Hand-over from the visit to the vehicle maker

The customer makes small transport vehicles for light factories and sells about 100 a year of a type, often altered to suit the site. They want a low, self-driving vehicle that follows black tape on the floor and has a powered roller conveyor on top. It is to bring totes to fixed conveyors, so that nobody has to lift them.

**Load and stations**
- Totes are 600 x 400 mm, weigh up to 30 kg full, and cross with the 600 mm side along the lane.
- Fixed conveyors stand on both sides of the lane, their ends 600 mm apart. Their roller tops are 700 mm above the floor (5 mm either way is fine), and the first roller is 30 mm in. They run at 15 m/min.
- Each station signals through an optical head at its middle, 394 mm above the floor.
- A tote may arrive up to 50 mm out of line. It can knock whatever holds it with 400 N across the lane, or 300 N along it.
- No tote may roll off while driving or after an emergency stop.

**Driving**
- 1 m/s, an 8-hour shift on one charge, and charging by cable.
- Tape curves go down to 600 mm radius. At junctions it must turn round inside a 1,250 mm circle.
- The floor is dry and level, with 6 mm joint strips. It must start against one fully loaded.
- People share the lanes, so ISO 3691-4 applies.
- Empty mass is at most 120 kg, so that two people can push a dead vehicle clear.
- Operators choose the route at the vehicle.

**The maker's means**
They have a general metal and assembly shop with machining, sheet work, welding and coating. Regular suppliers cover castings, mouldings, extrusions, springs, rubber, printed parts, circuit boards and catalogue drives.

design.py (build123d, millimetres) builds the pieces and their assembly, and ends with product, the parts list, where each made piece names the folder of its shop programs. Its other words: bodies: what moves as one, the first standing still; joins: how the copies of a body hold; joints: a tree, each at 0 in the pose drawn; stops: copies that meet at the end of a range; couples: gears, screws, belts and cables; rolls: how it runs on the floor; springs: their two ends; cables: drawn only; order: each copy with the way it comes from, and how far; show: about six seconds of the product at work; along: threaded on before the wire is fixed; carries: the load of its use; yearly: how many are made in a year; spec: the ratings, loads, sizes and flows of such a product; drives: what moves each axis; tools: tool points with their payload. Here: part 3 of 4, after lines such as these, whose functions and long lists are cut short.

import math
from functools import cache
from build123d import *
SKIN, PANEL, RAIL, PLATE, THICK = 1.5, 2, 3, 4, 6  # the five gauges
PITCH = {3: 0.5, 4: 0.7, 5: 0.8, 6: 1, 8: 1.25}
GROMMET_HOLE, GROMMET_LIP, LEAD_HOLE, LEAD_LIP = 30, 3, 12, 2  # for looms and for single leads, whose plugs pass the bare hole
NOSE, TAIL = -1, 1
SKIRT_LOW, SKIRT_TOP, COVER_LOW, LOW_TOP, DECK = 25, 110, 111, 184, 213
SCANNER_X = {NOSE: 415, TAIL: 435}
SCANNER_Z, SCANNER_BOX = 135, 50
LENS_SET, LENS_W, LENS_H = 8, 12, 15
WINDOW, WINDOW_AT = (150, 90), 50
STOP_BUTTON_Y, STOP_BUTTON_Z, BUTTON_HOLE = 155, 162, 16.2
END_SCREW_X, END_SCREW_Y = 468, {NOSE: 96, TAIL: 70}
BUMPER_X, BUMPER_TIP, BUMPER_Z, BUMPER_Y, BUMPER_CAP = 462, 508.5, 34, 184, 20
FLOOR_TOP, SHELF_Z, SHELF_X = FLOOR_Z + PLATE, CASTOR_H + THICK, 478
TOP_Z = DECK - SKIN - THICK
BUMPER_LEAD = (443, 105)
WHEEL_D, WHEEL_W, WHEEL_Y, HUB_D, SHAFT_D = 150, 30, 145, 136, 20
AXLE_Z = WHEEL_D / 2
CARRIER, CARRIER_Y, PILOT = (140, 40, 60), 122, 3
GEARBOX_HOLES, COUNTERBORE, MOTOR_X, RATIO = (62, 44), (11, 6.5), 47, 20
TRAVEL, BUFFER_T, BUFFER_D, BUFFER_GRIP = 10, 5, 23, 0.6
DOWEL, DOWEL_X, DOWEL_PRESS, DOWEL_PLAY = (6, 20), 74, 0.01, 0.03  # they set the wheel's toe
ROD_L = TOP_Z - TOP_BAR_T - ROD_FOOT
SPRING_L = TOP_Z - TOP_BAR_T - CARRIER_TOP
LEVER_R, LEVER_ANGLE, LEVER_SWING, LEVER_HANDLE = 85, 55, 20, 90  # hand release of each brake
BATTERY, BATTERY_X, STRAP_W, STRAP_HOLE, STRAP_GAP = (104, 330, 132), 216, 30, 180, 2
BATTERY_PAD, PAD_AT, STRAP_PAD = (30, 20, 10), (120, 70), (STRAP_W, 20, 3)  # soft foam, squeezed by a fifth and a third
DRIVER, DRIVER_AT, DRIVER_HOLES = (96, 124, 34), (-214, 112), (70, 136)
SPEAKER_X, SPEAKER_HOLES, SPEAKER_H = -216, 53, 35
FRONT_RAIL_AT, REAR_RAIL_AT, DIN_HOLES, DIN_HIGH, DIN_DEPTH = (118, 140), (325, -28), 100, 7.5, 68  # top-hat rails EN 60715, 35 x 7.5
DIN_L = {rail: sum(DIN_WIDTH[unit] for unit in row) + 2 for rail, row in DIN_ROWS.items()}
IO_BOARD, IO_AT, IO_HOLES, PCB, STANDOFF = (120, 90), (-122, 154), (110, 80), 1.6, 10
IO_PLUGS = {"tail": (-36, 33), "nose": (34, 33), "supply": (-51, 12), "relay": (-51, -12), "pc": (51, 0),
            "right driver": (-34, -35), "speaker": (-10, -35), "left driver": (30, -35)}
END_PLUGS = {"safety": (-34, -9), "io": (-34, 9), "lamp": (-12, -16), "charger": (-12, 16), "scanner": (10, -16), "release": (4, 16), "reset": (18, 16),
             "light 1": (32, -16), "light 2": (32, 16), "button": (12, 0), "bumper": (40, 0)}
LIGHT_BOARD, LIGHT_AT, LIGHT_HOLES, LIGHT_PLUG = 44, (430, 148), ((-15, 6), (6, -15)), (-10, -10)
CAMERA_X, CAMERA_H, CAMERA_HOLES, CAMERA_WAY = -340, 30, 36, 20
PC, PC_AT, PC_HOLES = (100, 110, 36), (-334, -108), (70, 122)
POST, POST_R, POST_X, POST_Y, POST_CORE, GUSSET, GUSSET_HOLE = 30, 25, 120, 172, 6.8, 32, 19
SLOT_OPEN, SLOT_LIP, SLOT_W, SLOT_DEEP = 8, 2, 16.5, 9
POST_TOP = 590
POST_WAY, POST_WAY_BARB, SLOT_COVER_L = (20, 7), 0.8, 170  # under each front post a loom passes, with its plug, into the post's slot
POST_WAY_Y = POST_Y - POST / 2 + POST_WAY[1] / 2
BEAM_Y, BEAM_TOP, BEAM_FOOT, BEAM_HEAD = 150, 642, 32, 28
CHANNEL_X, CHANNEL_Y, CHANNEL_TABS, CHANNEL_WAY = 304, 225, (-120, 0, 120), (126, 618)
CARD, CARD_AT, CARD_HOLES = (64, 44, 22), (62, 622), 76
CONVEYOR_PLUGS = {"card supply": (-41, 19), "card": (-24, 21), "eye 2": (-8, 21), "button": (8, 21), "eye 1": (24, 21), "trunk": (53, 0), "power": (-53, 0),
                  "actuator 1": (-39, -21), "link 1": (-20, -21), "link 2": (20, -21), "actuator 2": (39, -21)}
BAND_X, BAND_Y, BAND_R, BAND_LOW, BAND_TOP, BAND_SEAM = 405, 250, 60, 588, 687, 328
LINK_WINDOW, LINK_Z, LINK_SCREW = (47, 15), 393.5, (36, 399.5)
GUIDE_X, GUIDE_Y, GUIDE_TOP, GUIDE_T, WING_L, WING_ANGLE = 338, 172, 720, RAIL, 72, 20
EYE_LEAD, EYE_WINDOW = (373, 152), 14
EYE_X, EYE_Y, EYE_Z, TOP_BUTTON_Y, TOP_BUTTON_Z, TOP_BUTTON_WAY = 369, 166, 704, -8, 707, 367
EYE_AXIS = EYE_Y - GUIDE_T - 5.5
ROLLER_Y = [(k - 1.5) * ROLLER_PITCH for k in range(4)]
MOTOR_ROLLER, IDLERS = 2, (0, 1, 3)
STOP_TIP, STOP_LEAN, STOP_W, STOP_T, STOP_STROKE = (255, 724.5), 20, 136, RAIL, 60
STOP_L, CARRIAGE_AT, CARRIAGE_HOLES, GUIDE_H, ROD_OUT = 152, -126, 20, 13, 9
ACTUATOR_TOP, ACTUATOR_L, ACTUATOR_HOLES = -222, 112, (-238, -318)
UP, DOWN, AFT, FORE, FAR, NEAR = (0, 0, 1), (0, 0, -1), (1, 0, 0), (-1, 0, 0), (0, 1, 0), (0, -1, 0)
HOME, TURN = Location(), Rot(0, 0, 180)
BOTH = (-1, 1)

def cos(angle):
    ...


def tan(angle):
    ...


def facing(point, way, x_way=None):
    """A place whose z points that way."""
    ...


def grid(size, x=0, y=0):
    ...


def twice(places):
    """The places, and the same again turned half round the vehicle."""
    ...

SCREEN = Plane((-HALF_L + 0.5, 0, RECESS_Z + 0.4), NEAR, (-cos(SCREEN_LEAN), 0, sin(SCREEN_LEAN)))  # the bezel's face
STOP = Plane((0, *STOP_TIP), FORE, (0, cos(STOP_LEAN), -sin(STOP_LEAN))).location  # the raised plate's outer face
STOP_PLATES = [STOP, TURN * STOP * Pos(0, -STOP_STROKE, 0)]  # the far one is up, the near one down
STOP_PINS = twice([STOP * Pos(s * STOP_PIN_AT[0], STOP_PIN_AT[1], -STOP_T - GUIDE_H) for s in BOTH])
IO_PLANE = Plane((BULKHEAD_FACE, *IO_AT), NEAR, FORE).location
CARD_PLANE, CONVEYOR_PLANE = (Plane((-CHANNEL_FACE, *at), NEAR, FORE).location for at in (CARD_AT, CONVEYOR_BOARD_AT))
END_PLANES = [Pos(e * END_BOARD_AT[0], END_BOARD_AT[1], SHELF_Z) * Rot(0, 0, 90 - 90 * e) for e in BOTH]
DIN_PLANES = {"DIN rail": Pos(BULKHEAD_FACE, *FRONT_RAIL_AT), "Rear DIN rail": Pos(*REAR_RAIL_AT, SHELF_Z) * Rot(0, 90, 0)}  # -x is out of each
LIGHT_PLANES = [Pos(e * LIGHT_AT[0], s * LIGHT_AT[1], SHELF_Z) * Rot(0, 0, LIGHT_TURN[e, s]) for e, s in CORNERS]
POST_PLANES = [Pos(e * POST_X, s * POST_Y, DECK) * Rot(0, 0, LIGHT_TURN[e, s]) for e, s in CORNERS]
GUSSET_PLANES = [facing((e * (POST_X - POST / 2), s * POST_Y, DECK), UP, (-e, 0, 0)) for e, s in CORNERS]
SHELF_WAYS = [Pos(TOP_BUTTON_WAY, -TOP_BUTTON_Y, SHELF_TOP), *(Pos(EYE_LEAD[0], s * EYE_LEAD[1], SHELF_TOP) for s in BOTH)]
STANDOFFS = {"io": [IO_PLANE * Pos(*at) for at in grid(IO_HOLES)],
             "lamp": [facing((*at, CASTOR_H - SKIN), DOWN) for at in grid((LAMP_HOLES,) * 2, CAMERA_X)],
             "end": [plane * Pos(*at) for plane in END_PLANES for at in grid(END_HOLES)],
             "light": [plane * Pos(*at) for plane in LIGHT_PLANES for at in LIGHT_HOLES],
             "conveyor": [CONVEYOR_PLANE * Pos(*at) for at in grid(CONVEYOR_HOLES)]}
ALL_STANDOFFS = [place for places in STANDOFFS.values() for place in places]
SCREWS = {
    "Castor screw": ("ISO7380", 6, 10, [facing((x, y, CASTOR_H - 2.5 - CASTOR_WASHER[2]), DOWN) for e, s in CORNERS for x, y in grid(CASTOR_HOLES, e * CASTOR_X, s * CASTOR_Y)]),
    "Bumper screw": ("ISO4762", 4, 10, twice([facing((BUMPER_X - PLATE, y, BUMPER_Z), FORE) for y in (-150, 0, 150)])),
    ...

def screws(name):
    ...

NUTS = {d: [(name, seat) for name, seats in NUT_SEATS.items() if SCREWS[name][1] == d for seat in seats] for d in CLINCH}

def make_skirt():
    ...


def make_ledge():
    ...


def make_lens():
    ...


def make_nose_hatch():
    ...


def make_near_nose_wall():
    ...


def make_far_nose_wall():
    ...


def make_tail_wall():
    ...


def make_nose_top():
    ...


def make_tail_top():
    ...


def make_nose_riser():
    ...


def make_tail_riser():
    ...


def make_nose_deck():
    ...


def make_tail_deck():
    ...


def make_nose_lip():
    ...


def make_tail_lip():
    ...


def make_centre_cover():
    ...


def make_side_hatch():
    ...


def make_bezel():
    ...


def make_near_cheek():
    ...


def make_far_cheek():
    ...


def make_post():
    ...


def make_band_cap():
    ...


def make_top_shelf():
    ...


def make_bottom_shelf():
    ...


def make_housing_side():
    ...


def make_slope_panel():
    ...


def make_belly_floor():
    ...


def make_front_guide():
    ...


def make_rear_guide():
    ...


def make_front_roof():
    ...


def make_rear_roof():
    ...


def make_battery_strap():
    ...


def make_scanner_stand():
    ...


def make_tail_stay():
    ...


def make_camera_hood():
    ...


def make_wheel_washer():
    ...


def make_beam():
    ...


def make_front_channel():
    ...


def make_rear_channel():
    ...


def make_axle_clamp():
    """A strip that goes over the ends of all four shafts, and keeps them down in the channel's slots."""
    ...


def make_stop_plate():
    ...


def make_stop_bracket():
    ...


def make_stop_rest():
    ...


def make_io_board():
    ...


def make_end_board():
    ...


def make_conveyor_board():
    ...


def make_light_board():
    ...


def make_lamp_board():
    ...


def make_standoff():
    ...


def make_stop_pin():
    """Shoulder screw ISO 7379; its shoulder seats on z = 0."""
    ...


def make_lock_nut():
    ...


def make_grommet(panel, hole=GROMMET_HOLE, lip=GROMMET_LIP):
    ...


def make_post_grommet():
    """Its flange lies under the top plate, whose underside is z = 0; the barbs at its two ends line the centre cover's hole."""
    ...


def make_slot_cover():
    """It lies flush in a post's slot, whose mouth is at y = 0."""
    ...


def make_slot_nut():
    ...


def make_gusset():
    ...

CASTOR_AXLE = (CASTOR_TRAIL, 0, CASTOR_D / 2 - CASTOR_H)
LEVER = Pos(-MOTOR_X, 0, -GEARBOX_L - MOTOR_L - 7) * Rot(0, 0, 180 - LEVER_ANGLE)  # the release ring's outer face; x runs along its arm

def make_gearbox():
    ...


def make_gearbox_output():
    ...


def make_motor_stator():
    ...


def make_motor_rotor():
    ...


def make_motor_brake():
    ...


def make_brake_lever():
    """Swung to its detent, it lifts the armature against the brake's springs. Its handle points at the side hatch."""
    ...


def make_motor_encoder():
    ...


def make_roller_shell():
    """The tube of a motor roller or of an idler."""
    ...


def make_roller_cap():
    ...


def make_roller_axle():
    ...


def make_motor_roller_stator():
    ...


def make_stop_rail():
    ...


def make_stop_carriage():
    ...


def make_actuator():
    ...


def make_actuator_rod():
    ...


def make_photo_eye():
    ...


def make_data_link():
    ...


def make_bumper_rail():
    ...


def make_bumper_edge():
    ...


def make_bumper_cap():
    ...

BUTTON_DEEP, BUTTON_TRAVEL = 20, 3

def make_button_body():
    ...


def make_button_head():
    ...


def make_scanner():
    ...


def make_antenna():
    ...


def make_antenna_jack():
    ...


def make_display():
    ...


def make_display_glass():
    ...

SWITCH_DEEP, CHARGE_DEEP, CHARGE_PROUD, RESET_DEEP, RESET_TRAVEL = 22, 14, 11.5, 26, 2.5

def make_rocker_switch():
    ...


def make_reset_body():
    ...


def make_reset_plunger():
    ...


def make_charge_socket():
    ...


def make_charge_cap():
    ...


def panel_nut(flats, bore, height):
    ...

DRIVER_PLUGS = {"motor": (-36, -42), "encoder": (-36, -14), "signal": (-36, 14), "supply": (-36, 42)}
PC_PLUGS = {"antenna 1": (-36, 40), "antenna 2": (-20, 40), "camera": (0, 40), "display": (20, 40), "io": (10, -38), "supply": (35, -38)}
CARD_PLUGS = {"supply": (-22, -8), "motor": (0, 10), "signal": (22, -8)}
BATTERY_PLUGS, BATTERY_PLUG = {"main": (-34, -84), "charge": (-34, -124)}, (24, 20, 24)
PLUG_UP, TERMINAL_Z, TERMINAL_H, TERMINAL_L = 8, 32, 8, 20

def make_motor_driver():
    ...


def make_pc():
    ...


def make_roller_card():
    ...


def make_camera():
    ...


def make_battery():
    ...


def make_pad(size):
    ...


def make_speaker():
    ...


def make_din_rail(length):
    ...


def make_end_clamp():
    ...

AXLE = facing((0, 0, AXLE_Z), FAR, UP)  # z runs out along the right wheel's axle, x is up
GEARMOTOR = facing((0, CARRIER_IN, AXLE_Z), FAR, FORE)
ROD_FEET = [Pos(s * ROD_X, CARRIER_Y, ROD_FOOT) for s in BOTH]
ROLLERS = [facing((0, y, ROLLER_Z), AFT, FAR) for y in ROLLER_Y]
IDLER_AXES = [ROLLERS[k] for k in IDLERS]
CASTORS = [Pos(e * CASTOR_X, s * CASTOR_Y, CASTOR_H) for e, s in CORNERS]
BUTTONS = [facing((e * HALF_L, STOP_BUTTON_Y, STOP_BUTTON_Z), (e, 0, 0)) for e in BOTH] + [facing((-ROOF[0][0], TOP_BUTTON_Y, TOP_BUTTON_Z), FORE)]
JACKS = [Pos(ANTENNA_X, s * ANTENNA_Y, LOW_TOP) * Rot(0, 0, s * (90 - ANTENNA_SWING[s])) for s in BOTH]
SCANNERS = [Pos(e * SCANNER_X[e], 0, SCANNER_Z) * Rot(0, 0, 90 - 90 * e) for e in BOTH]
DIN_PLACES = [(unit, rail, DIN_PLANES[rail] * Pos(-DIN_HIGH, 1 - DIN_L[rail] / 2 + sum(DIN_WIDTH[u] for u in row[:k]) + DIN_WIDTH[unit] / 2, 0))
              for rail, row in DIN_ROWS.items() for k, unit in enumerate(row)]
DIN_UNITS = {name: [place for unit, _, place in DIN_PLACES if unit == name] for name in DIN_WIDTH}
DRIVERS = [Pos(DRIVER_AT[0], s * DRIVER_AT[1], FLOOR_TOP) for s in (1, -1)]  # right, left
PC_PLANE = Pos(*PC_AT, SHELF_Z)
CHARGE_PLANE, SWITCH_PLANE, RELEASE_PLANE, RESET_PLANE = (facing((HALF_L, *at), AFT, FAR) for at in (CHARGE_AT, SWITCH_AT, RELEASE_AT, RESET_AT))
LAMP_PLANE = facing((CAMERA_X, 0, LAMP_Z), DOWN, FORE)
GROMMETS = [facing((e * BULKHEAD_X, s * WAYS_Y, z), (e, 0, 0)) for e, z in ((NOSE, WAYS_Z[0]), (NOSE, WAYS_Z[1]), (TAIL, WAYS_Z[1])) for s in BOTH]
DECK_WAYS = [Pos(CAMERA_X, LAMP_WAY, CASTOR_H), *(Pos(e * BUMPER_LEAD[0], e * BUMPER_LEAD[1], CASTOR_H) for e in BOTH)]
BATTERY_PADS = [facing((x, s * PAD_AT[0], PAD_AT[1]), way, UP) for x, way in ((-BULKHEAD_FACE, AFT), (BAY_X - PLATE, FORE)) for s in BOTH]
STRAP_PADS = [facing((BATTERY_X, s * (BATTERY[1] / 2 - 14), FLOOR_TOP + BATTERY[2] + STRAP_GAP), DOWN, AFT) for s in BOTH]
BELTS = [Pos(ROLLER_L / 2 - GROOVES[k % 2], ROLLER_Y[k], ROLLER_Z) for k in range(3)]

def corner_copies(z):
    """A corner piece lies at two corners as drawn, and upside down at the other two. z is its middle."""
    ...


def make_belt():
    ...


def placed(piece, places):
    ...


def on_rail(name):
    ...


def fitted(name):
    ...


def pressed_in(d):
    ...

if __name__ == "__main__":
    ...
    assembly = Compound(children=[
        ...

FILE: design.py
        *placed(make_wheel_washer(), twice([AXLE * Pos(0, 0, WHEEL_Y + WHEEL_W)])),  # Wheel washer
        *placed(make_gearbox(), twice([GEARMOTOR])),  # Gearbox
        *placed(make_gearbox_output(), twice([GEARMOTOR])),  # Gearbox output
        *placed(make_motor_stator(), twice([GEARMOTOR])),  # Motor stator
        *placed(make_motor_rotor(), twice([GEARMOTOR * Pos(-MOTOR_X, 0, 0)])),  # Motor rotor
        *placed(make_motor_brake(), twice([GEARMOTOR])),  # Motor brake
        *placed(make_brake_lever(), twice([GEARMOTOR * LEVER])),  # Brake lever
        *placed(make_motor_encoder(), twice([GEARMOTOR])),  # Motor encoder
        Pos(BATTERY_X, 0, FLOOR_TOP) * make_battery(),  # Battery-1
        HOME * make_battery_strap(),  # Battery strap-1
        *placed(make_pad(BATTERY_PAD), BATTERY_PADS),  # Battery pad
        *placed(make_pad(STRAP_PAD), STRAP_PADS),  # Strap pad
        *placed(make_motor_driver(), DRIVERS),  # Motor driver
        Pos(SPEAKER_X, 0, FLOOR_TOP) * make_speaker(),  # Speaker-1
        DIN_PLANES["DIN rail"] * make_din_rail(DIN_L["DIN rail"]),  # DIN rail-1
        DIN_PLANES["Rear DIN rail"] * make_din_rail(DIN_L["Rear DIN rail"]),  # Rear DIN rail-1
        *placed(make_end_clamp(), DIN_UNITS["End clamp"]),  # End clamp
        *on_rail("Safety relay"),  # Safety relay
        *on_rail("Fuse block"),  # Fuse block
        *on_rail("Contactor"),  # Contactor
        *on_rail("Charge fuse"),  # Charge fuse
        *on_rail("Breaker"),  # Breaker
        *on_rail("Logic fuse"),  # Logic fuse
        *on_rail("Converter"),  # Converter
        *placed(make_grommet(PLATE), GROMMETS),  # Grommet
        *placed(make_grommet(THICK, LEAD_HOLE, LEAD_LIP), DECK_WAYS),  # Deck grommet
        *placed(make_post_grommet(), [Pos(-POST_X, s * POST_WAY_Y, TOP_Z) for s in BOTH]),  # Post grommet
        *placed(make_standoff(), ALL_STANDOFFS),  # Standoff
        IO_PLANE * Pos(0, 0, STANDOFF) * make_io_board(),  # IO board-1
        *placed(make_light_board(), [plane * Pos(0, 0, STANDOFF) for plane in LIGHT_PLANES]),  # Light board
        LAMP_PLANE * make_lamp_board(),  # Lamp board-1
        HOME * make_camera_hood(),  # Camera hood-1
        Pos(CAMERA_X, 0, SHELF_Z) * make_camera(),  # Camera-1
        PC_PLANE * make_pc(),  # PC-1
        *placed(make_end_board(), [plane * Pos(0, 0, STANDOFF) for plane in END_PLANES]),  # End board
        *placed(make_scanner_stand(), [scanner * Pos(-SCANNER_X[TAIL], 0, -SCANNER_Z) for scanner in SCANNERS]),  # Scanner stand
        *placed(make_scanner(), SCANNERS),  # Laser scanner
        *placed(make_tail_stay(), [Pos(0, -2 * END_SCREW_Y[TAIL]), HOME]),  # Tail stay
        *placed(make_bumper_rail(), twice([HOME])),  # Bumper rail
        *placed(make_bumper_edge(), twice([HOME])),  # Bumper edge
        *placed(make_bumper_cap(), twice([Pos(0, s * (BUMPER_Y + BUMPER_CAP / 2)) for s in BOTH])),  # Bumper cap
        HOME * make_skirt(),  # Skirt-1
        *placed(make_ledge(), corner_copies(SHELF_Z + PLATE / 2)),  # Ledge
        *placed(make_lens(), corner_copies(SKIRT_TOP + LENS_H / 2)),  # Light lens
        HOME * make_bezel(),  # Bezel-1
        HOME * make_near_cheek(),  # Near cheek-1
        HOME * make_far_cheek(),  # Far cheek-1
        SCREEN.location * make_display(),  # Display-1
        SCREEN.location * Pos(0, WINDOW_AT, -PANEL) * make_display_glass(),  # Display glass-1
        HOME * make_near_nose_wall(),  # Near nose wall-1
        HOME * make_far_nose_wall(),  # Far nose wall-1
        HOME * make_nose_hatch(),  # Nose hatch-1
        HOME * make_nose_top(),  # Nose top-1
        HOME * make_nose_riser(),  # Nose riser-1
        HOME * make_nose_deck(),  # Nose deck-1
        HOME * make_nose_lip(),  # Nose lip-1
        HOME * make_tail_wall(),  # Tail wall-1
        HOME * make_tail_top(),  # Tail top-1
        HOME * make_tail_riser(),  # Tail riser-1
        HOME * make_tail_deck(),  # Tail deck-1
        HOME * make_tail_lip(),  # Tail lip-1
        HOME * make_centre_cover(),  # Centre cover-1
        *placed(make_side_hatch(), twice([HOME])),  # Side hatch
        SWITCH_PLANE * make_rocker_switch(),  # Main switch-1
        RELEASE_PLANE * make_rocker_switch(),  # Brake release switch-1
        RESET_PLANE * make_reset_body(),  # Reset button body-1
        RESET_PLANE * make_reset_plunger(),  # Reset button plunger-1
        RESET_PLANE * Pos(0, 0, -SKIN - 3) * panel_nut(18, 16, 3),  # Reset button nut-1
        CHARGE_PLANE * make_charge_socket(),  # Charge socket-1
        CHARGE_PLANE * panel_nut(23, 20, 2),  # Charge socket nut-1
        CHARGE_PLANE * make_charge_cap(),  # Charge socket cap-1
        *placed(make_button_body(), BUTTONS),  # Stop button body
        *placed(make_button_head(), BUTTONS),  # Stop button head
        *placed(panel_nut(19, 16, 4), [button * Pos(0, 0, -SKIN - 4) for button in BUTTONS]),  # Stop button nut
        *placed(make_antenna_jack(), JACKS),  # Antenna jack
        *placed(panel_nut(8, 6.35, 1.6), JACKS),  # Antenna jack nut
        *placed(make_antenna(), JACKS),  # Antenna
        *placed(make_post(), POST_PLANES),  # Post
        *placed(make_slot_cover(), [Pos(-POST_X, s * (POST_Y - POST / 2), DECK) * Rot(0, 0, 90 - 90 * s) for s in BOTH]),  # Slot cover
        *placed(make_gusset(), GUSSET_PLANES),  # Gusset
        *placed(make_slot_nut(), [plane * facing((-SLOT_LIP, 0, GUSSET_HOLE), AFT, FAR) for plane in GUSSET_PLANES]),  # Slot nut
        *placed(make_beam(), twice([HOME])),  # Beam
        HOME * make_front_channel(),  # Front channel-1
        HOME * make_rear_channel(),  # Rear channel-1
        *placed(make_grommet(RAIL), [facing((-CHANNEL_X, s * CHANNEL_WAY[0], CHANNEL_WAY[1]), FORE) for s in BOTH]),  # Channel grommet
        TURN * SHELF_WAYS[0] * Pos(0, 0, -PANEL) * make_grommet(PANEL, LEAD_HOLE, LEAD_LIP),  # Shelf grommet-1
        *placed(make_grommet(PANEL + GUIDE_T, LEAD_HOLE, LEAD_LIP), [TURN * at * Pos(0, 0, -PANEL) for at in SHELF_WAYS[1:]]),  # Eye grommet
        CARD_PLANE * make_roller_card(),  # Roller card-1
        CONVEYOR_PLANE * Pos(0, 0, STANDOFF) * make_conveyor_board(),  # Conveyor board-1
        ROLLERS[MOTOR_ROLLER] * make_motor_roller_stator(),  # Motor roller stator-1
        ROLLERS[MOTOR_ROLLER] * make_roller_shell(),  # Motor roller shell-1
        ROLLERS[MOTOR_ROLLER] * make_roller_cap(),  # Motor roller cap-1
        *placed(make_axle_clamp(), twice([HOME])),  # Axle clamp
        *placed(make_roller_shell(), IDLER_AXES),  # Roller tube
        *placed(make_roller_cap(), IDLER_AXES),  # Roller cap
        *placed(make_roller_axle(), IDLER_AXES),  # Roller axle
        *placed(make_belt(), BELTS),  # Round belt
        *placed(make_stop_bracket(), twice([HOME])),  # Stop bracket
        *placed(make_stop_rail(), twice([STOP])),  # Stop rail
        *placed(make_stop_carriage(), STOP_PLATES),  # Stop carriage
        *placed(make_stop_plate(), STOP_PLATES),  # Stop plate
        *placed(make_stop_pin(), STOP_PINS),  # Stop pin
        *placed(make_lock_nut(), [pin * facing((0, 0, -PLATE), DOWN) for pin in STOP_PINS]),  # Stop pin nut
        *placed(make_actuator(), twice([STOP])),  # Actuator
        *placed(make_actuator_rod(), STOP_PLATES),  # Actuator rod
        *placed(make_top_shelf(), twice([HOME])),  # Top shelf
        *placed(make_bottom_shelf(), twice([HOME])),  # Bottom shelf
        HOME * make_front_guide(),  # Front guide-1
        HOME * make_rear_guide(),  # Rear guide-1
        HOME * make_front_roof(),  # Front roof-1
        HOME * make_rear_roof(),  # Rear roof-1
        *placed(make_photo_eye(), [Pos(-EYE_X, s * EYE_AXIS, EYE_Z) for s in BOTH]),  # Photo eye
        *placed(make_band_cap(), twice([HOME])),  # Band cap
        *placed(make_housing_side(), twice([HOME])),  # Housing side
        *placed(make_stop_rest(), twice([HOME])),  # Stop rest
        *placed(make_data_link(), twice([HOME])),  # Data link
        *placed(make_slope_panel(), twice([HOME])),  # Slope panel
        HOME * make_belly_floor(),  # Belly floor-1
        *pressed_in(3),  # M3 clinch nut
        *pressed_in(4),  # M4 clinch nut
        *pressed_in(5),  # M5 clinch nut
        *pressed_in(6),  # M6 clinch nut
        *fitted("Castor screw"),  # Castor screw
        *fitted("Bumper screw"),  # Bumper screw
        *fitted("Rod screw"),  # Rod screw
        *fitted("Gearbox screw"),  # Gearbox screw
        *fitted("Wheel screw"),  # Wheel screw
        *fitted("Top bar screw"),  # Top bar screw
        *fitted("Low bar screw"),  # Low bar screw
        *fitted("Strap screw"),  # Strap screw
        *fitted("Driver screw"),  # Driver screw
        *fitted("Speaker screw"),  # Speaker screw
        *fitted("DIN rail screw"),  # DIN rail screw
        *fitted("Board screw"),  # Board screw
        *fitted("Camera screw"),  # Camera screw
        *fitted("PC screw"),  # PC screw
        *fitted("Scanner screw"),  # Scanner screw
        *fitted("Stand screw"),  # Stand screw
        *fitted("Stay screw"),  # Stay screw
        *fitted("Ledge screw"),  # Ledge screw
        *fitted("Lens screw"),  # Lens screw
        *fitted("Display screw"),  # Display screw
        *fitted("Cover screw"),  # Cover screw
        *fitted("Nose screw"),  # Nose screw
        *fitted("Hatch screw"),  # Hatch screw
        *fitted("Post screw"),  # Post screw
        *fitted("Gusset screw"),  # Gusset screw
        *fitted("Beam screw"),  # Beam screw
        *fitted("Rail screw"),  # Rail screw
        *fitted("Carriage screw"),  # Carriage screw
        *fitted("Actuator screw"),  # Actuator screw
        *fitted("Rod end screw"),  # Rod end screw
        *fitted("Bracket screw"),  # Bracket screw
        *fitted("Rest screw"),  # Rest screw
        *fitted("Card screw"),  # Card screw
        *fitted("Clamp screw"),  # Clamp screw
        *fitted("Shelf screw"),  # Shelf screw
        *fitted("Guide screw"),  # Guide screw
        *fitted("Roof screw"),  # Roof screw
        *fitted("Eye screw"),  # Eye screw
        *fitted("Band screw"),  # Band screw
        *fitted("Side screw"),  # Side screw
        *fitted("Fitting screw"),  # Fitting screw
        *fitted("Belly screw"),  # Belly screw
    ])


# ================================================================ the product
WHITE, FRAME_GREY = "#e4e8e8 paint", "dark grey paint"
DC01, S235, SS304, AL6061 = "steel DC01", "mild steel S235", "stainless steel 304", "aluminium 6061-T6"
PIECES, COUNT = {}, {}


def made(name, count, material, finish, **more):
    PIECES[name], COUNT[name] = {"folder": name.lower().replace(" ", "_"), "material": material, "finish": finish, **more}, count


def bought(name, count, sold_as, material=None, finish=None, grams=None, **more):
    known = {key: value for key, value in (("material", material), ("finish", finish), ("grams", grams)) if value}
    PIECES[name], COUNT[name] = {"bought": sold_as, **known, **more}, count


def thread(d, places, depth, male=False, pitch=None):
    return [{"male": male, "d": d, "pitch": pitch or PITCH[d], "from": list(p.position), "to": list((p * Pos(0, 0, -depth)).position)} for p in places]


for name, count in (("Side frame", 2), ("Bulkhead", 2), ("Floor pan", 2), ("Front deck", 1), ("Rear deck", 1), ("End plate", 2), ("Top plate", 1),
                    ("Beam", 2), ("Front channel", 1), ("Rear channel", 1)):
    made(name, count, S235, FRAME_GREY)
for name, count in (("Top bar", 2), ("Low bar", 2), ("Wheel washer", 2), ("Axle clamp", 2), ("Stop bracket", 2)):
    made(name, count, S235, "zinc steel")
for name, count in (("Battery strap", 1), ("Scanner stand", 2), ("Tail stay", 2)):
    made(name, count, DC01, "zinc steel")

for name in ("Skirt", "Bezel", "Near cheek", "Far cheek", "Near nose wall", "Far nose wall", "Nose top", "Nose riser", "Nose deck", "Nose lip",
             "Tail wall", "Tail top", "Tail riser", "Tail deck", "Tail lip", "Centre cover", "Nose hatch"):
    made(name, 1, DC01, WHITE)
for name in ("Top shelf", "Housing side"):
    made(name, 2, DC01, WHITE)
for name in ("Front guide", "Rear guide", "Front roof", "Rear roof"):
    made(name, 1, SS304, "polished stainless steel")
made("Ledge", 4, S235, WHITE)
for name, count in (("Side hatch", 2), ("Band cap", 2), ("Bottom shelf", 2), ("Slope panel", 2), ("Belly floor", 1)):
    made(name, count, "aluminium 5052-H32", WHITE)
made("Camera hood", 1, DC01, "black paint")
made("Light lens", 4, "acrylic", "#4dffc0 plastic")
made("Guide rod", 4, "steel C45", "bright steel")
made("Buffer", 8, "rubber NR", "black rubber")
made("Spring", 4, "spring steel", "blackened steel")
made("Carrier", 2, AL6061, "aluminium")
made("Bearing spacer", 2, AL6061, "aluminium")
made("Inner spacer", 2, S235, "bright steel")
made("Wheel shaft", 2, "steel C45", "blackened steel")
made("Post", 4, "aluminium 6063-T6", "aluminium")
made("Stop plate", 2, SS304, "stainless steel")
made("Stop rest", 2, "acetal (POM)", "black plastic")
made("IO board", 1, "FR4", "green")
made("End board", 2, "FR4", "green")
made("Conveyor board", 1, "FR4", "green")
made("Light board", 4, "FR4", "green")
made("Lamp board", 1, "FR4", "black")

CASTOR = "swivel castor 75 x 25 polyurethane, 100 high, plate 67 x 77, 75 kg"
bought("Castor plate", 4, CASTOR, "zinc steel", "zinc steel", 153)
bought("Castor fork", 4, CASTOR, "zinc steel", "zinc steel", 194)
bought("Castor wheel", 4, CASTOR, "TPU", "dark grey plastic", 87)
for name, count in (("Castor washer", 16), ("Low bar washer", 4)):
    bought(name, count, "flat washer 6.4 x 14 x 2, hardened steel", "steel C45", "zinc steel", 1.9)
bought("Shim pack", 4, "pack of slotted shims 30 x 35, slot 9, 3 thick in leaves of 0.1 to 1, stainless", SS304, "stainless steel", 20)
bought("Dowel", 4, f"ISO2338 {DOWEL[0]}x{DOWEL[1]}")
DRIVE_WHEEL = "drive wheel 150 x 30, polyurethane tread on an aluminium centre, bore 20 H7 with keyway, 150 kg"
bought("Hub", 2, DRIVE_WHEEL, "aluminium", "aluminium", 1150)
bought("Tyre", 2, DRIVE_WHEEL, "TPU", "#3a3a3a plastic", 110)
GEARED = "brushless motor 24 V 150 W 3000 rpm with 20:1 offset gearbox, encoder, and power-off brake 24 V 8 W with latching hand release"
bought("Gearbox", 2, GEARED, "aluminium", "aluminium", 1300, threads=thread(6, [Pos(*at) for at in grid(GEARBOX_HOLES)], 13))
bought("Gearbox output", 2, GEARED, "steel", "blackened steel", 600)
bought("Motor stator", 2, GEARED, "aluminium", "black paint", 1300)
bought("Motor rotor", 2, GEARED, "steel", "bright steel", 550)
bought("Motor brake", 2, GEARED, "steel", "zinc steel", 500)
bought("Brake lever", 2, GEARED, "steel", "zinc steel", 115)
bought("Motor encoder", 2, GEARED, "pa6", "black plastic", 30)
bought("Bush", 8, "flanged sintered bush 16 x 22 x 16, flange 28 x 3", "sintered bronze", "bronze", 24)
bought("Wheel bearing outer ring", 4, "BEARING 6004")
bought("Wheel bearing inner ring", 4, "BEARING 6004")
bought("Circlip", 2, "shaft circlip DIN 471 20 x 1.2, groove 19 x 1.3", "spring steel", "blackened spring steel", 1.3)
bought("Key", 4, "parallel key DIN6885 A 6 x 6 x 25, steel C45", "steel C45", "bright steel", 6.7)
bought("Battery", 1, "lithium-ion battery pack 25.2 V 60 Ah, 60 A, 84 cells 21700, with protection board, thermistor and flat webbing handle", "abs", "#28508c plastic", 8500)
bought("Battery pad", 4, "self-adhesive soft EPDM foam pad 30 x 20 x 10, 35 kPa at 25 %", "foam", "black rubber", 0.8)
bought("Strap pad", 2, "self-adhesive EPDM foam pad 30 x 20 x 3", "foam", "black rubber", 0.3)
bought("Motor driver", 2, "brushless motor driver 18 to 36 V, 20 A, with inrush limiter, brake chopper and RS-485", "aluminium", "black paint", 600)
bought("Speaker", 1, "loudspeaker 66 square, 8 ohm, 5 W", "zinc steel", "zinc steel", 138)
for name, length in DIN_L.items():
    bought(name, 1, f"top-hat rail EN 60715 35 x 7.5, {length} long", "zinc steel", "zinc steel", round(0.34 * length))
bought("End clamp", 4, "snap-on end clamp for DIN rail, 6 wide", "pa6", "grey plastic", 7)
bought("Breaker", 1, "DC circuit breaker 25 A, two poles, 36 wide, for DIN rail", "pa6", "light grey plastic", 240)
bought("Logic fuse", 1, "two-level fuse terminal with a 5 x 20 fuse, 10 A slow, for DIN rail", "pa6", "grey plastic", 25)
bought("Charge fuse", 1, "fuse module 10 A with a blocking diode 60 V 20 A, for DIN rail", "pa6", "grey plastic", 70)
bought("Converter", 1, "regulated DC converter, 18 to 36 V in, 24 V 8 A out, 90 wide, for DIN rail", "pa6", "#3c6eb4 plastic", 480)
bought("Fuse block", 1, "fused distribution block 24 V, four ways with blade fuses, for DIN rail", "pa6", "grey plastic", 60)
bought("Contactor", 2, "DC contactor 25 A, four poles and a mirror contact, coil 24 V with suppressor, 36 wide, for DIN rail", "pa6", "grey plastic", 260)
bought("Safety relay", 1, "configurable safety relay 24 V, PL e, 20 inputs, 2 test pulses, 4 safe outputs of 2 A, RS-485, for DIN rail", "pa6", "yellow plastic", 260)
bought("Grommet", 6, "rubber grommet for a 30 mm hole, 30 x 24, 4 mm panel", "rubber", "black rubber", 4)
bought("Channel grommet", 2, "rubber grommet for a 30 mm hole, 30 x 24, 3 mm panel", "rubber", "black rubber", 4)
bought("Deck grommet", 3, "split rubber grommet for a 12 mm hole, 12 x 8, 6 mm panel", "rubber", "black rubber", 0.9)
bought("Shelf grommet", 1, "split rubber grommet for a 12 mm hole, 12 x 8, 2 mm panel", "rubber", "black rubber", 0.7)
bought("Eye grommet", 2, "split rubber grommet for a 12 mm hole, 12 x 8, 5 mm panel", "rubber", "black rubber", 0.9)
bought("Post grommet", 2, "split oblong rubber grommet for a 20 x 7 slot, 6 mm panel", "rubber", "black rubber", 0.6)
bought("Standoff", len(ALL_STANDOFFS), "brass hexagon standoff M3 x 10 with a 6 mm stud", "brass", "brass", 2.2,
       threads=thread(3, [Pos(0, 0, STANDOFF)], 6) + thread(3, [HOME], 6, True))
bought("Camera", 1, "USB infrared camera 5 V with wide-angle lens", "aluminium", "black paint", 70)
bought("PC", 1, "fanless PC 24 V 25 W with wireless module", "aluminium", "dark grey paint", 750)
bought("Laser scanner", 2, "laser obstacle scanner 24 V 4 W, 270 degrees, 50 x 50 x 72, four field sets, stop, warning and fault outputs", "pc", "black plastic", 130,
       threads=thread(3, [facing((s * 12, s * 16, 0), DOWN) for s in BOTH], 8))
EDGE = "safety edge bumper 24 V, two normally closed channels, 408 long, with rail and end caps"
bought("Bumper rail", 2, EDGE, "aluminium", "black paint", 150, threads=thread(4, [facing((BUMPER_X, y, BUMPER_Z), FORE) for y in (-150, 0, 150)], 8))
bought("Bumper edge", 2, EDGE, "rubber EPDM", "black rubber", 260)
bought("Bumper cap", 4, EDGE, "rubber EPDM", "black rubber", 20)
PANEL_DISPLAY = "touchscreen display 7 inch, 24 V 5 W, for panel mounting"
bought("Display", 1, PANEL_DISPLAY, "abs", "black plastic", 330, threads=thread(4, [Pos(s * 51, 103, -PANEL) for s in BOTH], 8))
bought("Display glass", 1, PANEL_DISPLAY, "glass", "#a8cdf5 plastic", 25)
for name in ("Main switch", "Brake release switch"):
    bought(name, 1, "rectangular rocker switch 32 x 25, cut-out 30.2 x 22, 2-pole, 16 A", "pa6", "black plastic", 14)
RESET = "momentary push button for a 16 mm hole, flush, 1 NO, 24 V 3 A, with plug"
bought("Reset button body", 1, RESET, SS304, "stainless steel", 13.7, threads=thread(16, [HOME], 15, True, 1))
bought("Reset button plunger", 1, RESET, SS304, "stainless steel", 2.3)
bought("Reset button nut", 1, RESET, "brass", "nickel", 2.4, threads=thread(16, [Pos(0, 0, 3)], 3, False, 1))
CHARGE = "keyed charging connector, 20 mm panel socket, 4 sunk female contacts, 10 A, with rubber cap"
bought("Charge socket", 1, CHARGE, "zinc", "nickel", 22, threads=thread(20, [Pos(0, 0, CHARGE_PROUD)], 13, True, 1))
bought("Charge socket nut", 1, CHARGE, "brass", "nickel", 2.4, threads=thread(20, [Pos(0, 0, 2)], 2, False, 1))
bought("Charge socket cap", 1, CHARGE, "rubber", "black rubber", 2.5)
BUTTON = "emergency stop button 16 mm, 29 mm head, short body, twist release, 2 NC"
bought("Stop button body", 3, BUTTON, "pa6", "black plastic", 12, threads=thread(16, [HOME], 9, True, 1))
bought("Stop button head", 3, BUTTON, "pa6", "#c8141e plastic", 8)
bought("Stop button nut", 3, BUTTON, "pa6", "grey plastic", 2, threads=thread(16, [Pos(0, 0, 4)], 4, False, 1))
bought("Antenna jack", 2, "SMA bulkhead jack", "brass", "brass", 4, threads=thread(6.35, [Pos(0, 0, 8)], 9.5, True, 0.7))
bought("Antenna jack nut", 2, "panel nut 1/4-36, 8 across flats", "brass", "brass", 0.3, threads=thread(6.35, [Pos(0, 0, 1.6)], 1.6, False, 0.7))
# Each antenna's hinge is set once by hand, and is drawn in one piece with it
bought("Antenna", 2, "hinged wireless antenna 2.4 and 5 GHz, SMA", "abs", "black plastic", 28, threads=thread(6.35, [facing((0, 0, 2), DOWN)], 7, False, 0.7))
bought("Gusset", 4, "die-cast corner bracket 32 x 32 x 20 for profile 30", "aluminium", "aluminium", 16)
bought("Slot nut", 4, "sliding T-slot nut for profile 30, slot 8, M6, steel", "mild steel", "zinc steel", 6, threads=thread(6, [Pos(0, 0, 1)], 5.5))
bought("Slot cover", 2, f"cover strip for slot 8, polypropylene, {SLOT_COVER_L} long", "pp", "black plastic", 1.7)
bought("Roller card", 1, "motor roller driver card 24 V 4 A with brake chopper and output for a power-off brake", "abs", "light grey plastic", 90)
POWERED = "motor roller 50 x 600, brushless 24 V 40 W, planetary gear, Hall sensors, power-off brake 1.5 N m at the tube, two grooves, 11 mm hexagon shaft"
bought("Motor roller stator", 1, POWERED, "steel", "zinc steel", 1850)
bought("Motor roller shell", 1, POWERED, SS304, "stainless steel", 1300)
bought("Motor roller cap", 1, POWERED, "pa6", "#1c2a9a plastic", 30)
IDLER = "conveyor roller 50 x 600, stainless, ball bearings, two grooves, 11 mm hexagon shaft"
bought("Roller tube", 3, IDLER, SS304, "stainless steel", 1150)
bought("Roller cap", 3, IDLER, "pa6", "#1c2a9a plastic", 30)
bought("Roller axle", 3, IDLER, "steel", "zinc steel", 550)
bought("Round belt", 3, "round drive belt 5 mm, endless, 355 long", "TPU", "#b8401c plastic", 8.4)
SLIDE = "profile rail and carriage miniature 12, long, 120 long, 3.72 kN"
bought("Stop rail", 2, SLIDE, "steel", "bright steel", 78)
bought("Stop carriage", 2, SLIDE, "steel", "bright steel", 54, threads=thread(3, [Pos(*at, -STOP_T) for at in grid((CARRIAGE_HOLES,) * 2, 0, CARRIAGE_AT)], 4))
ACTUATOR = "miniature linear actuator 24 V, 40 N, 75 mm/s, stroke 64, self-locking, with potentiometer"
bought("Actuator", 2, ACTUATOR, "aluminium", "black paint", 170, threads=thread(4, [facing((0, at, -STOP_T - GUIDE_H), DOWN) for at in ACTUATOR_HOLES], 9))
bought("Actuator rod", 2, ACTUATOR, SS304, "stainless steel", 30, threads=thread(4, [facing((0, -STOP_L, ROD_OUT), FAR)], 11))
bought("Stop pin", 4, "shoulder screw 8 x 20, M6, ISO 7379, 12.9", "alloy steel 12.9", "blackened steel", 15, threads=thread(6, [Pos(0, 0, -2.6)], 8.4, True))
bought("Stop pin nut", 4, "ISO7040 M6")
bought("Photo eye", 2, "photoelectric sensor 24 V with background suppression, cut-off set to 300", "pbt", "black plastic", 20,
       threads=thread(3, [facing((0, 5.5, dz), FAR) for dz in (-8, 10)], 11))
bought("Data link", 2, "optical data link 24 V, 8 bit", "pc", "black plastic", 90,
       threads=thread(4, [facing((s * LINK_SCREW[0], BAND_Y - PANEL, LINK_SCREW[1]), FAR) for s in BOTH], 8))
NUT_GRADE = {3: ("stainless steel 420", "stainless steel")}  # the hardened type for stainless sheet, as the guides' roofs need
for d, nuts in NUTS.items():
    bought(f"M{d} clinch nut", len(nuts), f"CLINCH M{d}", *NUT_GRADE.get(d, ()))
# The screws of castors, drive units, posts, load stops and rollers have a locking patch (DIN 267-28), which their standard names leave out
for name, (standard, d, length, places) in SCREWS.items():
    bought(name, len(places), f"{standard} M{d}x{length}", finish="blackened steel" if name == "Hatch screw" else "stainless steel" if standard == "ISO7380" else None)


def every(*names):
    return [f"{name}-{k + 1}" for name in names for k in range(COUNT[name])]


def share(k, *names, of=2):
    """The copies that belong to the k-th of several like units."""
    return [copy for name in names for copy in every(name)[k * COUNT[name] // of:(k + 1) * COUNT[name] // of]]


def one(name, k=0):
    return f"{name}-{k + 1}"


def way(place, direction):
    return [round(v, 4) for v in (place * Pos(*direction)).position - place.position]


def point(place, *local):
    return [round(v, 2) for v in (place * Pos(*local)).position]


def put(copies, direction, travel=60):
    return {"put": [copies] if isinstance(copies, str) else copies, "from": list(direction), "travel": travel}


def first(copies):
    return {"put": [copies] if isinstance(copies, str) else copies}


def group(name, *steps):
    return {"group": name, "steps": list(steps)}


def drive_in(name, copies=None):
    """One step for each direction from which these screws are driven."""
    steps = {}
    for copy, place in zip(every(name), screws(name)):
        if copies is None or copy in copies:
            steps.setdefault(tuple(way(place, UP)), []).append(copy)
    return [put(same, direction, SCREWS[name][2] + 2) for direction, same in steps.items()]


BODIES, JOINTS, JOINS, STOPS, COUPLES, SPRINGS, DRIVES, ORDER = {"frame": []}, [], [], [], [], [], [], []
SIDES = [("right", HOME), ("left", TURN)]


def join(how, *pairs):
    JOINS.extend([a, b, how] for a, b in pairs)


def joint(name, kind, on, at, axis, copies, **more):
    BODIES[name] = copies
    JOINTS.append({"name": name, "type": kind, "on": on, "moves": name, "at": list(at), "axis": list(axis), **more})


# ---------------------------------------------------------------- clinch nuts: pressed in before welding and coating
def sheet_of(screw, at):
    """The copy that holds a screw's nut."""
    front, near = at.X < 0, at.Y < 0
    end, cheek = "Front" if front else "Rear", "Near cheek-1" if near else "Far cheek-1"
    shelf = one("Top shelf" if at.Z > BEAM_TOP else "Bottom shelf", front)
    return {"Low bar screw": one("Floor pan", not front), "Cover screw": cheek if front else one("Tail stay", not near),
            "Nose screw": cheek if abs(at.Y) < STOP_BUTTON_Y else "Near nose wall-1",
            "Bracket screw": one("Beam", near), "Roof screw": f"{end} roof-1", "Belly screw": one("Housing side", near),
            "Guide screw": shelf, "Band screw": shelf, "Side screw": shelf}.get(screw, f"{end} channel-1")


CLINCHED = [(one(f"M{d} clinch nut", k), sheet_of(screw, seat.position), tuple(way(seat, UP))) for d, nuts in NUTS.items() for k, (screw, seat) in enumerate(nuts)]
join("press", *((nut, sheet) for nut, sheet, _ in CLINCHED))
for sheet in dict.fromkeys(sheet for _, sheet, _ in CLINCHED):
    ways = dict.fromkeys(back for _, host, back in CLINCHED if host == sheet)
    ORDER.append(group(f"{sheet} with nuts", first(sheet), *(put([nut for nut, *seat in CLINCHED if seat == [sheet, back]], back, 3) for back in ways)))


def with_nuts(name, k=0):
    return f"@{one(name, k)} with nuts"


# ---------------------------------------------------------------- chassis: MIG stitch welds
join("weld", *((pan, wall) for pan, wall in zip(every("Floor pan"), every("Bulkhead"))), ("Floor pan-1", "Front deck-1"), ("Floor pan-2", "Rear deck-1"),
     ("End plate-1", "Rear deck-1"), ("End plate-2", "Front deck-1"), *((wall, "Top plate-1") for wall in every("Bulkhead")),
     *((side, other) for side in every("Side frame") for other in every("Floor pan", "Bulkhead", "Front deck", "Rear deck", "Top plate")))
ORDER += [first("Side frame-1"), *(put(with_nuts("Floor pan", k), NEAR, 400) for k in range(2)), put(every("Bulkhead"), UP, 200),
          put(every("Front deck", "Rear deck"), UP, 120), put(every("End plate"), DOWN, 90), put("Top plate-1", UP), put("Side frame-2", NEAR)]
for k, (_, turn) in enumerate(SIDES):
    ORDER += [put(share(k, "Bumper rail", "Bumper edge", "Bumper cap"), way(turn, AFT)), *drive_in("Bumper screw", share(k, "Bumper screw"))]

# ---------------------------------------------------------------- castors
for k, castor in enumerate(CASTORS):
    swivel = f"castor {k + 1} swivel"
    joint(swivel, "hinge", "frame", castor.position, UP, [one("Castor fork", k)])
    joint(f"castor {k + 1} wheel", "hinge", swivel, point(castor, *CASTOR_AXLE), FAR, [one("Castor wheel", k)])
    ORDER.append(put(share(k, "Castor plate", "Castor fork", "Castor wheel", of=4), DOWN, 110))
ORDER += [put(every("Castor washer"), DOWN, 12), *drive_in("Castor screw")]  # each washer is captive on its screw

# ---------------------------------------------------------------- drive units
for k, (side, turn) in enumerate(SIDES):
    def own(*names):
        return share(k, *names)

    slide, wheel, rotor, out, inward = f"{side} suspension", f"{side} wheel", f"{side} motor", way(turn, FAR), way(turn, NEAR)
    carrier, shaft = one("Carrier", k), one("Wheel shaft", k)
    outers, inners, buffers, bushes, rods = own("Wheel bearing outer ring"), own("Wheel bearing inner ring"), own("Buffer"), own("Bush"), own("Guide rod")
    joint(slide, "slide", "frame", point(turn, 0, CARRIER_Y, AXLE_Z), UP,
          own("Carrier", "Bush", "Wheel bearing outer ring", "Bearing spacer", "Gearbox", "Motor stator", "Motor brake", "Motor encoder", "Gearbox screw"), range=[-TRAVEL, TRAVEL])
    joint(wheel, "hinge", slide, point(turn, 0, WHEEL_Y + WHEEL_W / 2, AXLE_Z), FAR,
          own("Wheel shaft", "Wheel bearing inner ring", "Inner spacer", "Circlip", "Key", "Hub", "Tyre", "Wheel washer", "Wheel screw", "Gearbox output"))
    joint(f"{side} brake release", "hinge", slide, point(turn * GEARMOTOR * LEVER, 0, 0, 0), inward, own("Brake lever"), range=[0, LEVER_SWING],
          holds_by=own("Brake lever", "Motor brake"))
    joint(rotor, "hinge", slide, point(turn, MOTOR_X, 25, AXLE_Z), FAR, own("Motor rotor"))
    STOPS += [{"joint": slide, "at": -TRAVEL, "between": [bushes[0], buffers[0]]}, {"joint": slide, "at": TRAVEL, "between": [bushes[2], buffers[2]]}]
    COUPLES.append({"follows": rotor, "drive": wheel, "ratio": -RATIO, "between": own("Motor rotor", "Gearbox output"), "unit": True})
    SPRINGS += [{"copy": spring, "from": ["frame", point(turn * foot, 0, 0, ROD_L)], "to": [slide, point(turn * foot, 0, 0, ROD_L - SPRING_L)]}
                for spring, foot in zip(own("Spring"), ROD_FEET)]
    DRIVES.append({"joint": wheel, "by": own("Motor stator", "Motor rotor"), "rated": 8, "peak": 12, "speed": 764, "brake": True})
    join("press", *((bush, carrier) for bush in bushes), *((inner, shaft) for inner in inners),
         *((key, shaft) for key in own("Key")), *((dowel, one("Top bar", k)) for dowel in own("Dowel")))
    join("glue", *zip(buffers[2:], rods))  # the upper buffers, under the rods' heads
    join("snap", (one("Circlip", k), shaft))
    ORDER += [
        # Each bearing is pressed on by its inner ring, with the collar behind it; the outer rings then slide into the carrier.
        group(wheel, first(shaft), put([outers[1], inners[1]], inward, 80), put(own("Inner spacer"), inward, 65), put(own("Bearing spacer"), inward, 65),
              put([outers[0], inners[0]], inward, 55), put(own("Circlip"), inward, 45)),
        group(slide, first(carrier), put(bushes[:2], DOWN, 20), put(bushes[2:], UP, 20), put(f"@{wheel}", inward, 80), put(own("Key"), UP, 10),
              put(own("Gearbox", "Gearbox output", "Motor stator", "Motor rotor", "Motor brake", "Brake lever", "Motor encoder"), inward, 50),
              *drive_in("Gearbox screw", own("Gearbox screw")),
              put(own("Hub", "Tyre"), out, 45), put(own("Wheel washer"), out, 15), *drive_in("Wheel screw", own("Wheel screw"))),
        group(f"{side} drive", first(own("Top bar")), put(own("Dowel"), UP, 20), put(rods, DOWN, 20), *drive_in("Rod screw", own("Rod screw")[:2]),
              put(buffers[2:], DOWN, 105), put(own("Spring"), DOWN, 175),
              put(f"@{slide}", DOWN, 130), put(buffers[:2], DOWN, 12), put(own("Low bar"), DOWN, 20), *drive_in("Rod screw", own("Rod screw")[2:])),
        put(f"@{side} drive", DOWN, 210)]
# Each unit hangs on its top bar first; then its shim packs are made up to the gap that is found under the floor pans.
ORDER += [*drive_in("Top bar screw"), *(put(share(k, "Shim pack"), way(turn, FAR), 40) for k, (_, turn) in enumerate(SIDES)),
          put(every("Low bar washer"), DOWN, 12), *drive_in("Low bar screw")]

# ---------------------------------------------------------------- electrics in the base
def fit_boards(kind, boards, direction, travel):
    """Standoffs, boards and their screws."""
    numbers = [ALL_STANDOFFS.index(place) for place in STANDOFFS[kind]]
    return [put([one("Standoff", k) for k in numbers], direction, travel), put(every(boards), direction, travel),
            *drive_in("Board screw", [one("Board screw", k) for k in numbers])]


ON_RAILS = [(one(unit, DIN_UNITS[unit].index(place)), one(rail), way(place, FORE)) for unit, rail, place in DIN_PLACES]
join("snap", *((unit, rail) for unit, rail, _ in ON_RAILS), *((grommet, one("Bulkhead", k // 4)) for k, grommet in enumerate(every("Grommet"))),
     *zip(every("Deck grommet"), ("Front deck-1", "Front deck-1", "Rear deck-1")), *((grommet, "Top plate-1") for grommet in every("Post grommet")))
ORDER += [put(every("Grommet")[:4], FORE, 12), put(every("Grommet")[4:], AFT, 12), put(every("Deck grommet"), UP, 12), put(every("Post grommet"), DOWN, 10),
          put(every("Motor driver", "Speaker"), UP, 180), *drive_in("Driver screw"), *drive_in("Speaker screw"),
          put("DIN rail-1", FORE, 20), put("Rear DIN rail-1", UP, 20), *drive_in("DIN rail screw"), *(put(unit, out, 20) for unit, _, out in ON_RAILS),
          *fit_boards("io", "IO board", FORE, 20), put("Camera hood-1", DOWN, 90), *fit_boards("lamp", "Lamp board", DOWN, 80),
          put(every("Camera", "PC"), UP, 110), *drive_in("Camera screw"), *drive_in("PC screw"), *fit_boards("end", "End board", UP, 60),
          put(every("Battery pad")[:2], AFT, 15), put(every("Battery pad")[2:], FORE, 15), put("Battery-1", UP, 180),
          group("strap", first("Battery strap-1"), put(every("Strap pad"), DOWN, 10)), put("@strap", UP, 180), *drive_in("Strap screw")]
join("glue", *zip(every("Battery pad", "Strap pad"), ["Bulkhead-2"] * 2 + ["Floor pan-2"] * 2 + ["Battery strap-1"] * 2))
for k in range(2):
    ORDER += [group(f"scanner {k + 1}", first(one("Laser scanner", k)), put(one("Scanner stand", k), DOWN), *drive_in("Scanner screw", share(k, "Scanner screw"))),
              put(f"@scanner {k + 1}", UP, 110)]
ORDER += drive_in("Stand screw")

# ---------------------------------------------------------------- shell of the base: TIG seams, ground flush
join("weld", *((ledge, "Skirt-1") for ledge in every("Ledge")), ("Near cheek-1", "Bezel-1"), ("Far cheek-1", "Bezel-1"),
     *((wall, other) for wall in every("Near nose wall", "Far nose wall") for other in every("Nose top", "Nose deck")),
     *(("Tail wall-1", other) for other in every("Tail top", "Tail deck")),
     *((f"{end} {a}-1", f"{end} {b}-1") for end in ("Nose", "Tail") for a, b in (("riser", "top"), ("riser", "deck"), ("lip", "deck"))))
join("glue", ("Display glass-1", "Display-1"))  # bonded by its maker
join("snap", ("Main switch-1", "Tail wall-1"), ("Brake release switch-1", "Tail wall-1"), *zip(every("Slot cover"), every("Post")))
join("press", ("Charge socket cap-1", "Charge socket-1"))
joint("reset button", "slide", "frame", RESET_PLANE.position, FORE, every("Reset button plunger"), range=[0, RESET_TRAVEL])  # its return spring is left out
for k, button in enumerate(BUTTONS):  # each latches when it is struck; the twist that lets it go is left out
    joint(f"stop button {k + 1}", "slide", "frame", button.position, way(button, DOWN), [one("Stop button head", k)], range=[0, BUTTON_TRAVEL],
          holds_by=share(k, "Stop button head", "Stop button body", of=3))


def fit_button(k):
    out = way(BUTTONS[k], UP)
    return [put(share(k, "Stop button body", "Stop button head", of=3), out, 25), put(one("Stop button nut", k), [-v for v in out], 20)]


ORDER += [group("skirt", first("Skirt-1"), put(every("Ledge"), UP, 10)), put("@skirt", UP, 200), *drive_in("Ledge screw"),
          put(every("Light lens"), UP), *drive_in("Lens screw"), *fit_boards("light", "Light board", UP, 60),
          group("screen", first("Bezel-1"), put(with_nuts("Near cheek"), NEAR), put(with_nuts("Far cheek"), FAR),
                {"put": every("Display", "Display glass"), "path": [way(SCREEN.location, (0, 0, -3)), way(SCREEN.location, (0, 130, 0))]}, *drive_in("Display screw")),
          put("@screen", UP, 130), *(put(with_nuts("Tail stay", k), UP, 90) for k in range(2)), *drive_in("Stay screw"),
          put("Centre cover-1", UP), put(every("Post"), UP), *drive_in("Post screw"), put(every("Slot nut"), UP, POST_TOP - DECK), put(every("Gusset"), UP), *drive_in("Gusset screw"),
          put("Slot cover-1", FAR, 10), put("Slot cover-2", NEAR, 10),
          group("nose cover", first("Nose deck-1"), put("Nose lip-1", DOWN), put("Nose riser-1", DOWN), put("Nose top-1", DOWN), put(with_nuts("Near nose wall"), DOWN, 110),
                put("Far nose wall-1", DOWN, 110), *fit_button(0), put(every("Antenna jack"), DOWN, 15),
                put(every("Antenna jack nut"), UP, 15), put(every("Antenna"), UP, 15)),
          group("tail cover", first("Tail deck-1"), put("Tail lip-1", DOWN), put("Tail riser-1", DOWN), put("Tail top-1", DOWN), put("Tail wall-1", DOWN, 110),
                *fit_button(1), put(every("Main switch", "Brake release switch"), AFT, 25), put(every("Reset button body", "Reset button plunger"), AFT, 30),
                put("Reset button nut-1", FORE, 25), put("Charge socket-1", FORE, 25), put("Charge socket nut-1", AFT, 15), put("Charge socket cap-1", AFT, 15)),
          put("@nose cover", UP, 110), put("@tail cover", UP, 110), *drive_in("Cover screw"), put("Nose hatch-1", FORE, 10), *drive_in("Nose screw"),
          put("Side hatch-1", FAR, 20), put("Side hatch-2", NEAR, 20), *drive_in("Hatch screw")]

# ---------------------------------------------------------------- conveyor frame: MIG fillet welds
join("weld", *((beam, channel) for beam in every("Beam") for channel in every("Front channel", "Rear channel")))
join("snap", *((grommet, "Front channel-1") for grommet in every("Channel grommet")))
ORDER += [group("conveyor frame", first(with_nuts("Front channel")), *(put(with_nuts("Beam", k), AFT) for k in range(2)), put(with_nuts("Rear channel"), AFT)),
          put("@conveyor frame", UP), *drive_in("Beam screw"),
          put(every("Channel grommet"), FORE, 12), put("Roller card-1", FORE), *drive_in("Card screw"), *fit_boards("conveyor", "Conveyor board", FORE, 60)]

# ---------------------------------------------------------------- load stops
for k, (side, turn) in enumerate(SIDES):
    name, up, out = f"{side} stop", way(turn * STOP, FAR), way(turn * STOP, UP)
    joint(name, "slide", "frame", point(STOP_PLATES[k], 0, CARRIAGE_AT, -STOP_T), up, share(k, "Stop plate", "Stop carriage", "Actuator rod", "Carriage screw", "Rod end screw"),
          range=[(k - 1) * STOP_STROKE, k * STOP_STROKE])
    STOPS += [{"joint": name, "at": at * STOP_STROKE, "between": [one("Stop plate", k), one("Stop pin", 2 * k)]} for at in (k - 1, k)]
    rail_screws = share(k, "Rail screw")
    covered = rail_screws.pop(2 * k)  # the carriage is slid off this one
    DRIVES.append({"joint": name, "by": share(k, "Actuator", "Actuator rod"), "rated": 40, "peak": 60, "speed": 75, "brake": True})  # its screw locks itself
    ORDER += [group(name, first(one("Stop bracket", k)), put(share(k, "Stop rail", "Stop carriage"), out, 20), *drive_in("Rail screw", rail_screws),
                    {**put(covered, out, 20), "aside": {one("Stop carriage", k): [(2 * k - 1) * STOP_STROKE * v for v in up]}},
                    put(share(k, "Actuator", "Actuator rod"), out, 30), *drive_in("Actuator screw", share(k, "Actuator screw")), put(one("Stop plate", k), out, 30),
                    *drive_in("Carriage screw", share(k, "Carriage screw")), *drive_in("Rod end screw", share(k, "Rod end screw")),
                    put(share(k, "Stop pin"), out, 35), put(share(k, "Stop pin nut"), way(turn * STOP, DOWN), 10),
                    put(one("Stop rest", k), way(turn, FAR), 20), *drive_in("Rest screw", share(k, "Rest screw"))),
              put(f"@{name}", way(turn, FAR), 150)]
ORDER += drive_in("Bracket screw")

# ---------------------------------------------------------------- rollers
ROLLER_NAMES = [f"roller {k + 1}" for k in range(len(ROLLER_Y))]
GROOVED = {MOTOR_ROLLER: "Motor roller shell-1", **{k: one("Roller tube", i) for i, k in enumerate(IDLERS)}}
joint(ROLLER_NAMES[MOTOR_ROLLER], "hinge", "frame", ROLLERS[MOTOR_ROLLER].position, AFT, every("Motor roller shell", "Motor roller cap"))
DRIVES.append({"joint": ROLLER_NAMES[MOTOR_ROLLER], "by": every("Motor roller stator", "Motor roller shell"), "rated": 1.5, "peak": 3, "speed": 573, "brake": True})
for i, k in enumerate(IDLERS):
    joint(ROLLER_NAMES[k], "hinge", "frame", ROLLERS[k].position, AFT, share(i, "Roller tube", "Roller cap", of=3))
    ORDER.append(put(share(i, "Roller axle", "Roller tube", "Roller cap", of=3), UP))
for k, by, belt in ((1, 2, 1), (0, 1, 0), (3, 2, 2)):
    COUPLES.append({"follows": ROLLER_NAMES[k], "drive": ROLLER_NAMES[by], "between": [GROOVED[k], GROOVED[by]], "belt": one("Round belt", belt)})
ORDER += [put(every("Motor roller stator", "Motor roller shell", "Motor roller cap"), UP),
          {"put": every("Round belt"), "in_place": "threaded"},  # looped over the rollers before these are seated, and stretched by 6 %
          put("Axle clamp-1", FORE, 20), put("Axle clamp-2", AFT, 20), *drive_in("Clamp screw")]

# ---------------------------------------------------------------- guides and housing
join("snap", *((grommet, "Top shelf-2") for grommet in every("Shelf grommet", "Eye grommet")))
ORDER += [group("rear guide", first(with_nuts("Top shelf")), put("Rear guide-1", UP), *drive_in("Guide screw", share(0, "Guide screw")),
                put(with_nuts("Rear roof"), UP), *drive_in("Roof screw", share(0, "Roof screw"))),
          group("front roof", first(with_nuts("Front roof")), *fit_button(2)),
          group("front guide", first(with_nuts("Top shelf", 1)), put("Front guide-1", UP), *drive_in("Guide screw", share(1, "Guide screw")),
                put(every("Shelf grommet", "Eye grommet"), UP, 10), put(every("Photo eye"), UP, 40), *drive_in("Eye screw"), put("@front roof", UP), *drive_in("Roof screw", share(1, "Roof screw"))),
          put("@rear guide", UP), put("@front guide", UP), *(put(with_nuts("Bottom shelf", k), DOWN, 40) for k in range(2)), *drive_in("Shelf screw")]
for k, (side, turn) in enumerate(SIDES):
    fittings = share(k, "Fitting screw")
    ORDER += [group(f"{side} side", first(with_nuts("Housing side", k)), put(one("Data link", k), way(turn, NEAR)), *drive_in("Fitting screw", fittings[2:])),
              put(f"@{side} side", way(turn, FAR)), *drive_in("Fitting screw", fittings[:2])]
ORDER += [*drive_in("Side screw"), put("Band cap-1", AFT, 90), put("Band cap-2", FORE, 90), *drive_in("Band screw"),
          put("Slope panel-1", (0.8, 0, -0.6), 80), put("Slope panel-2", (-0.8, 0, -0.6), 80), put("Belly floor-1", DOWN), *drive_in("Belly screw")]

# ---------------------------------------------------------------- cables
BEND = 3.2  # of a cable, in diameters
RED, BLACK, ORANGE, GREY = "red plastic", "black plastic", "orange plastic", "grey plastic"


def lead(d, finish, start, out, corners, back, end, moves="frame"):
    """A cable from plug to plug. It runs so far straight out of each, and round the corners between; its last bend and plug may be on a body that moves."""
    points = [start.position, (start * Pos(0, 0, out)).position, *(Vector(c) for c in corners), (end * Pos(0, 0, back)).position, end.position]
    ways = [(b - a).normalized() for a, b in zip(points, points[1:])]
    bodies = ["frame"] * (len(points) - 3) + [moves]
    through = [("frame", points[0], ways[0])]
    for body, corner, before, after in zip(bodies, points[1:], ways, ways[1:]):
        half = before.get_angle(after) / 2
        if half > 0.5:
            run, rise = BEND * d * tan(half), BEND * d * (1 / cos(half) - 1)
            crown = [(body, corner + (after - before).normalized() * rise, (before + after).normalized())] if half > 25 else []
            through += [(body, corner - before * run, before), *crown, (body, corner + after * run, after)]
    through.append((moves, points[-1], ways[-1]))
    return {"d": d, "finish": finish, "through": [[body, [round(v, 2) for v in p], [round(v, 3) for v in w]] for body, p, w in through]}


def at_battery(name, y=0):
    return Pos(BATTERY_X, 0, FLOOR_TOP + BATTERY[2]) * Pos(*BATTERY_PLUGS[name]) * facing((BATTERY_PLUG[0] / 2, y, BATTERY_PLUG[2] - 6), AFT)


def at_terminal(unit, row, y=0, z=0, k=0):
    """On the front rail the leads leave forward, from the upper or the lower row."""
    return DIN_UNITS[unit][k] * facing((-DIN_DEPTH - TERMINAL_H, y, row * TERMINAL_Z + z), FORE)


def at_rear(unit, end, y=0):
    """On the rear rail they leave level, towards the nose or the tail."""
    return DIN_UNITS[unit][0] * facing((-DIN_DEPTH - TERMINAL_H / 2, y, end * (TERMINAL_Z + TERMINAL_L / 2)), (0, 0, end))


def behind(panel, depth, up=0):
    return panel * facing((0, up, -depth), DOWN)


def at_driver(k, name):
    return DRIVERS[k] * Pos(*DRIVER_PLUGS[name], DRIVER[2] + PLUG_UP)


def at_motor(k, plug):
    return SIDES[k][1] * GEARMOTOR * facing(plug, FAR)


def at_board(name):
    return IO_PLANE * Pos(*IO_PLUGS[name], STANDOFF + PCB)


def at_pc(name):
    return PC_PLANE * Pos(*PC_PLUGS[name], PC[2] + PLUG_UP)


def at_end(end, name):
    return END_PLANES[end == TAIL] * Pos(*END_PLUGS[name], STANDOFF + PCB)


def at_conveyor(name):
    return CONVEYOR_PLANE * Pos(*CONVEYOR_PLUGS[name], STANDOFF + PCB)


def at_card(name):
    return CARD_PLANE * Pos(*CARD_PLUGS[name], CARD[2] + PLUG_UP)


def at_light(k):
    return LIGHT_PLANES[k] * Pos(*LIGHT_PLUG, STANDOFF + PCB)


def at_bumper(end):
    return facing((end * BUMPER_X, end * BUMPER_LEAD[1], BUMPER_Z), (-end, 0, 0))


def at_eye(side):
    return facing((-EYE_LEAD[0], side * (EYE_LEAD[1] + 2), EYE_Z - 12), DOWN)
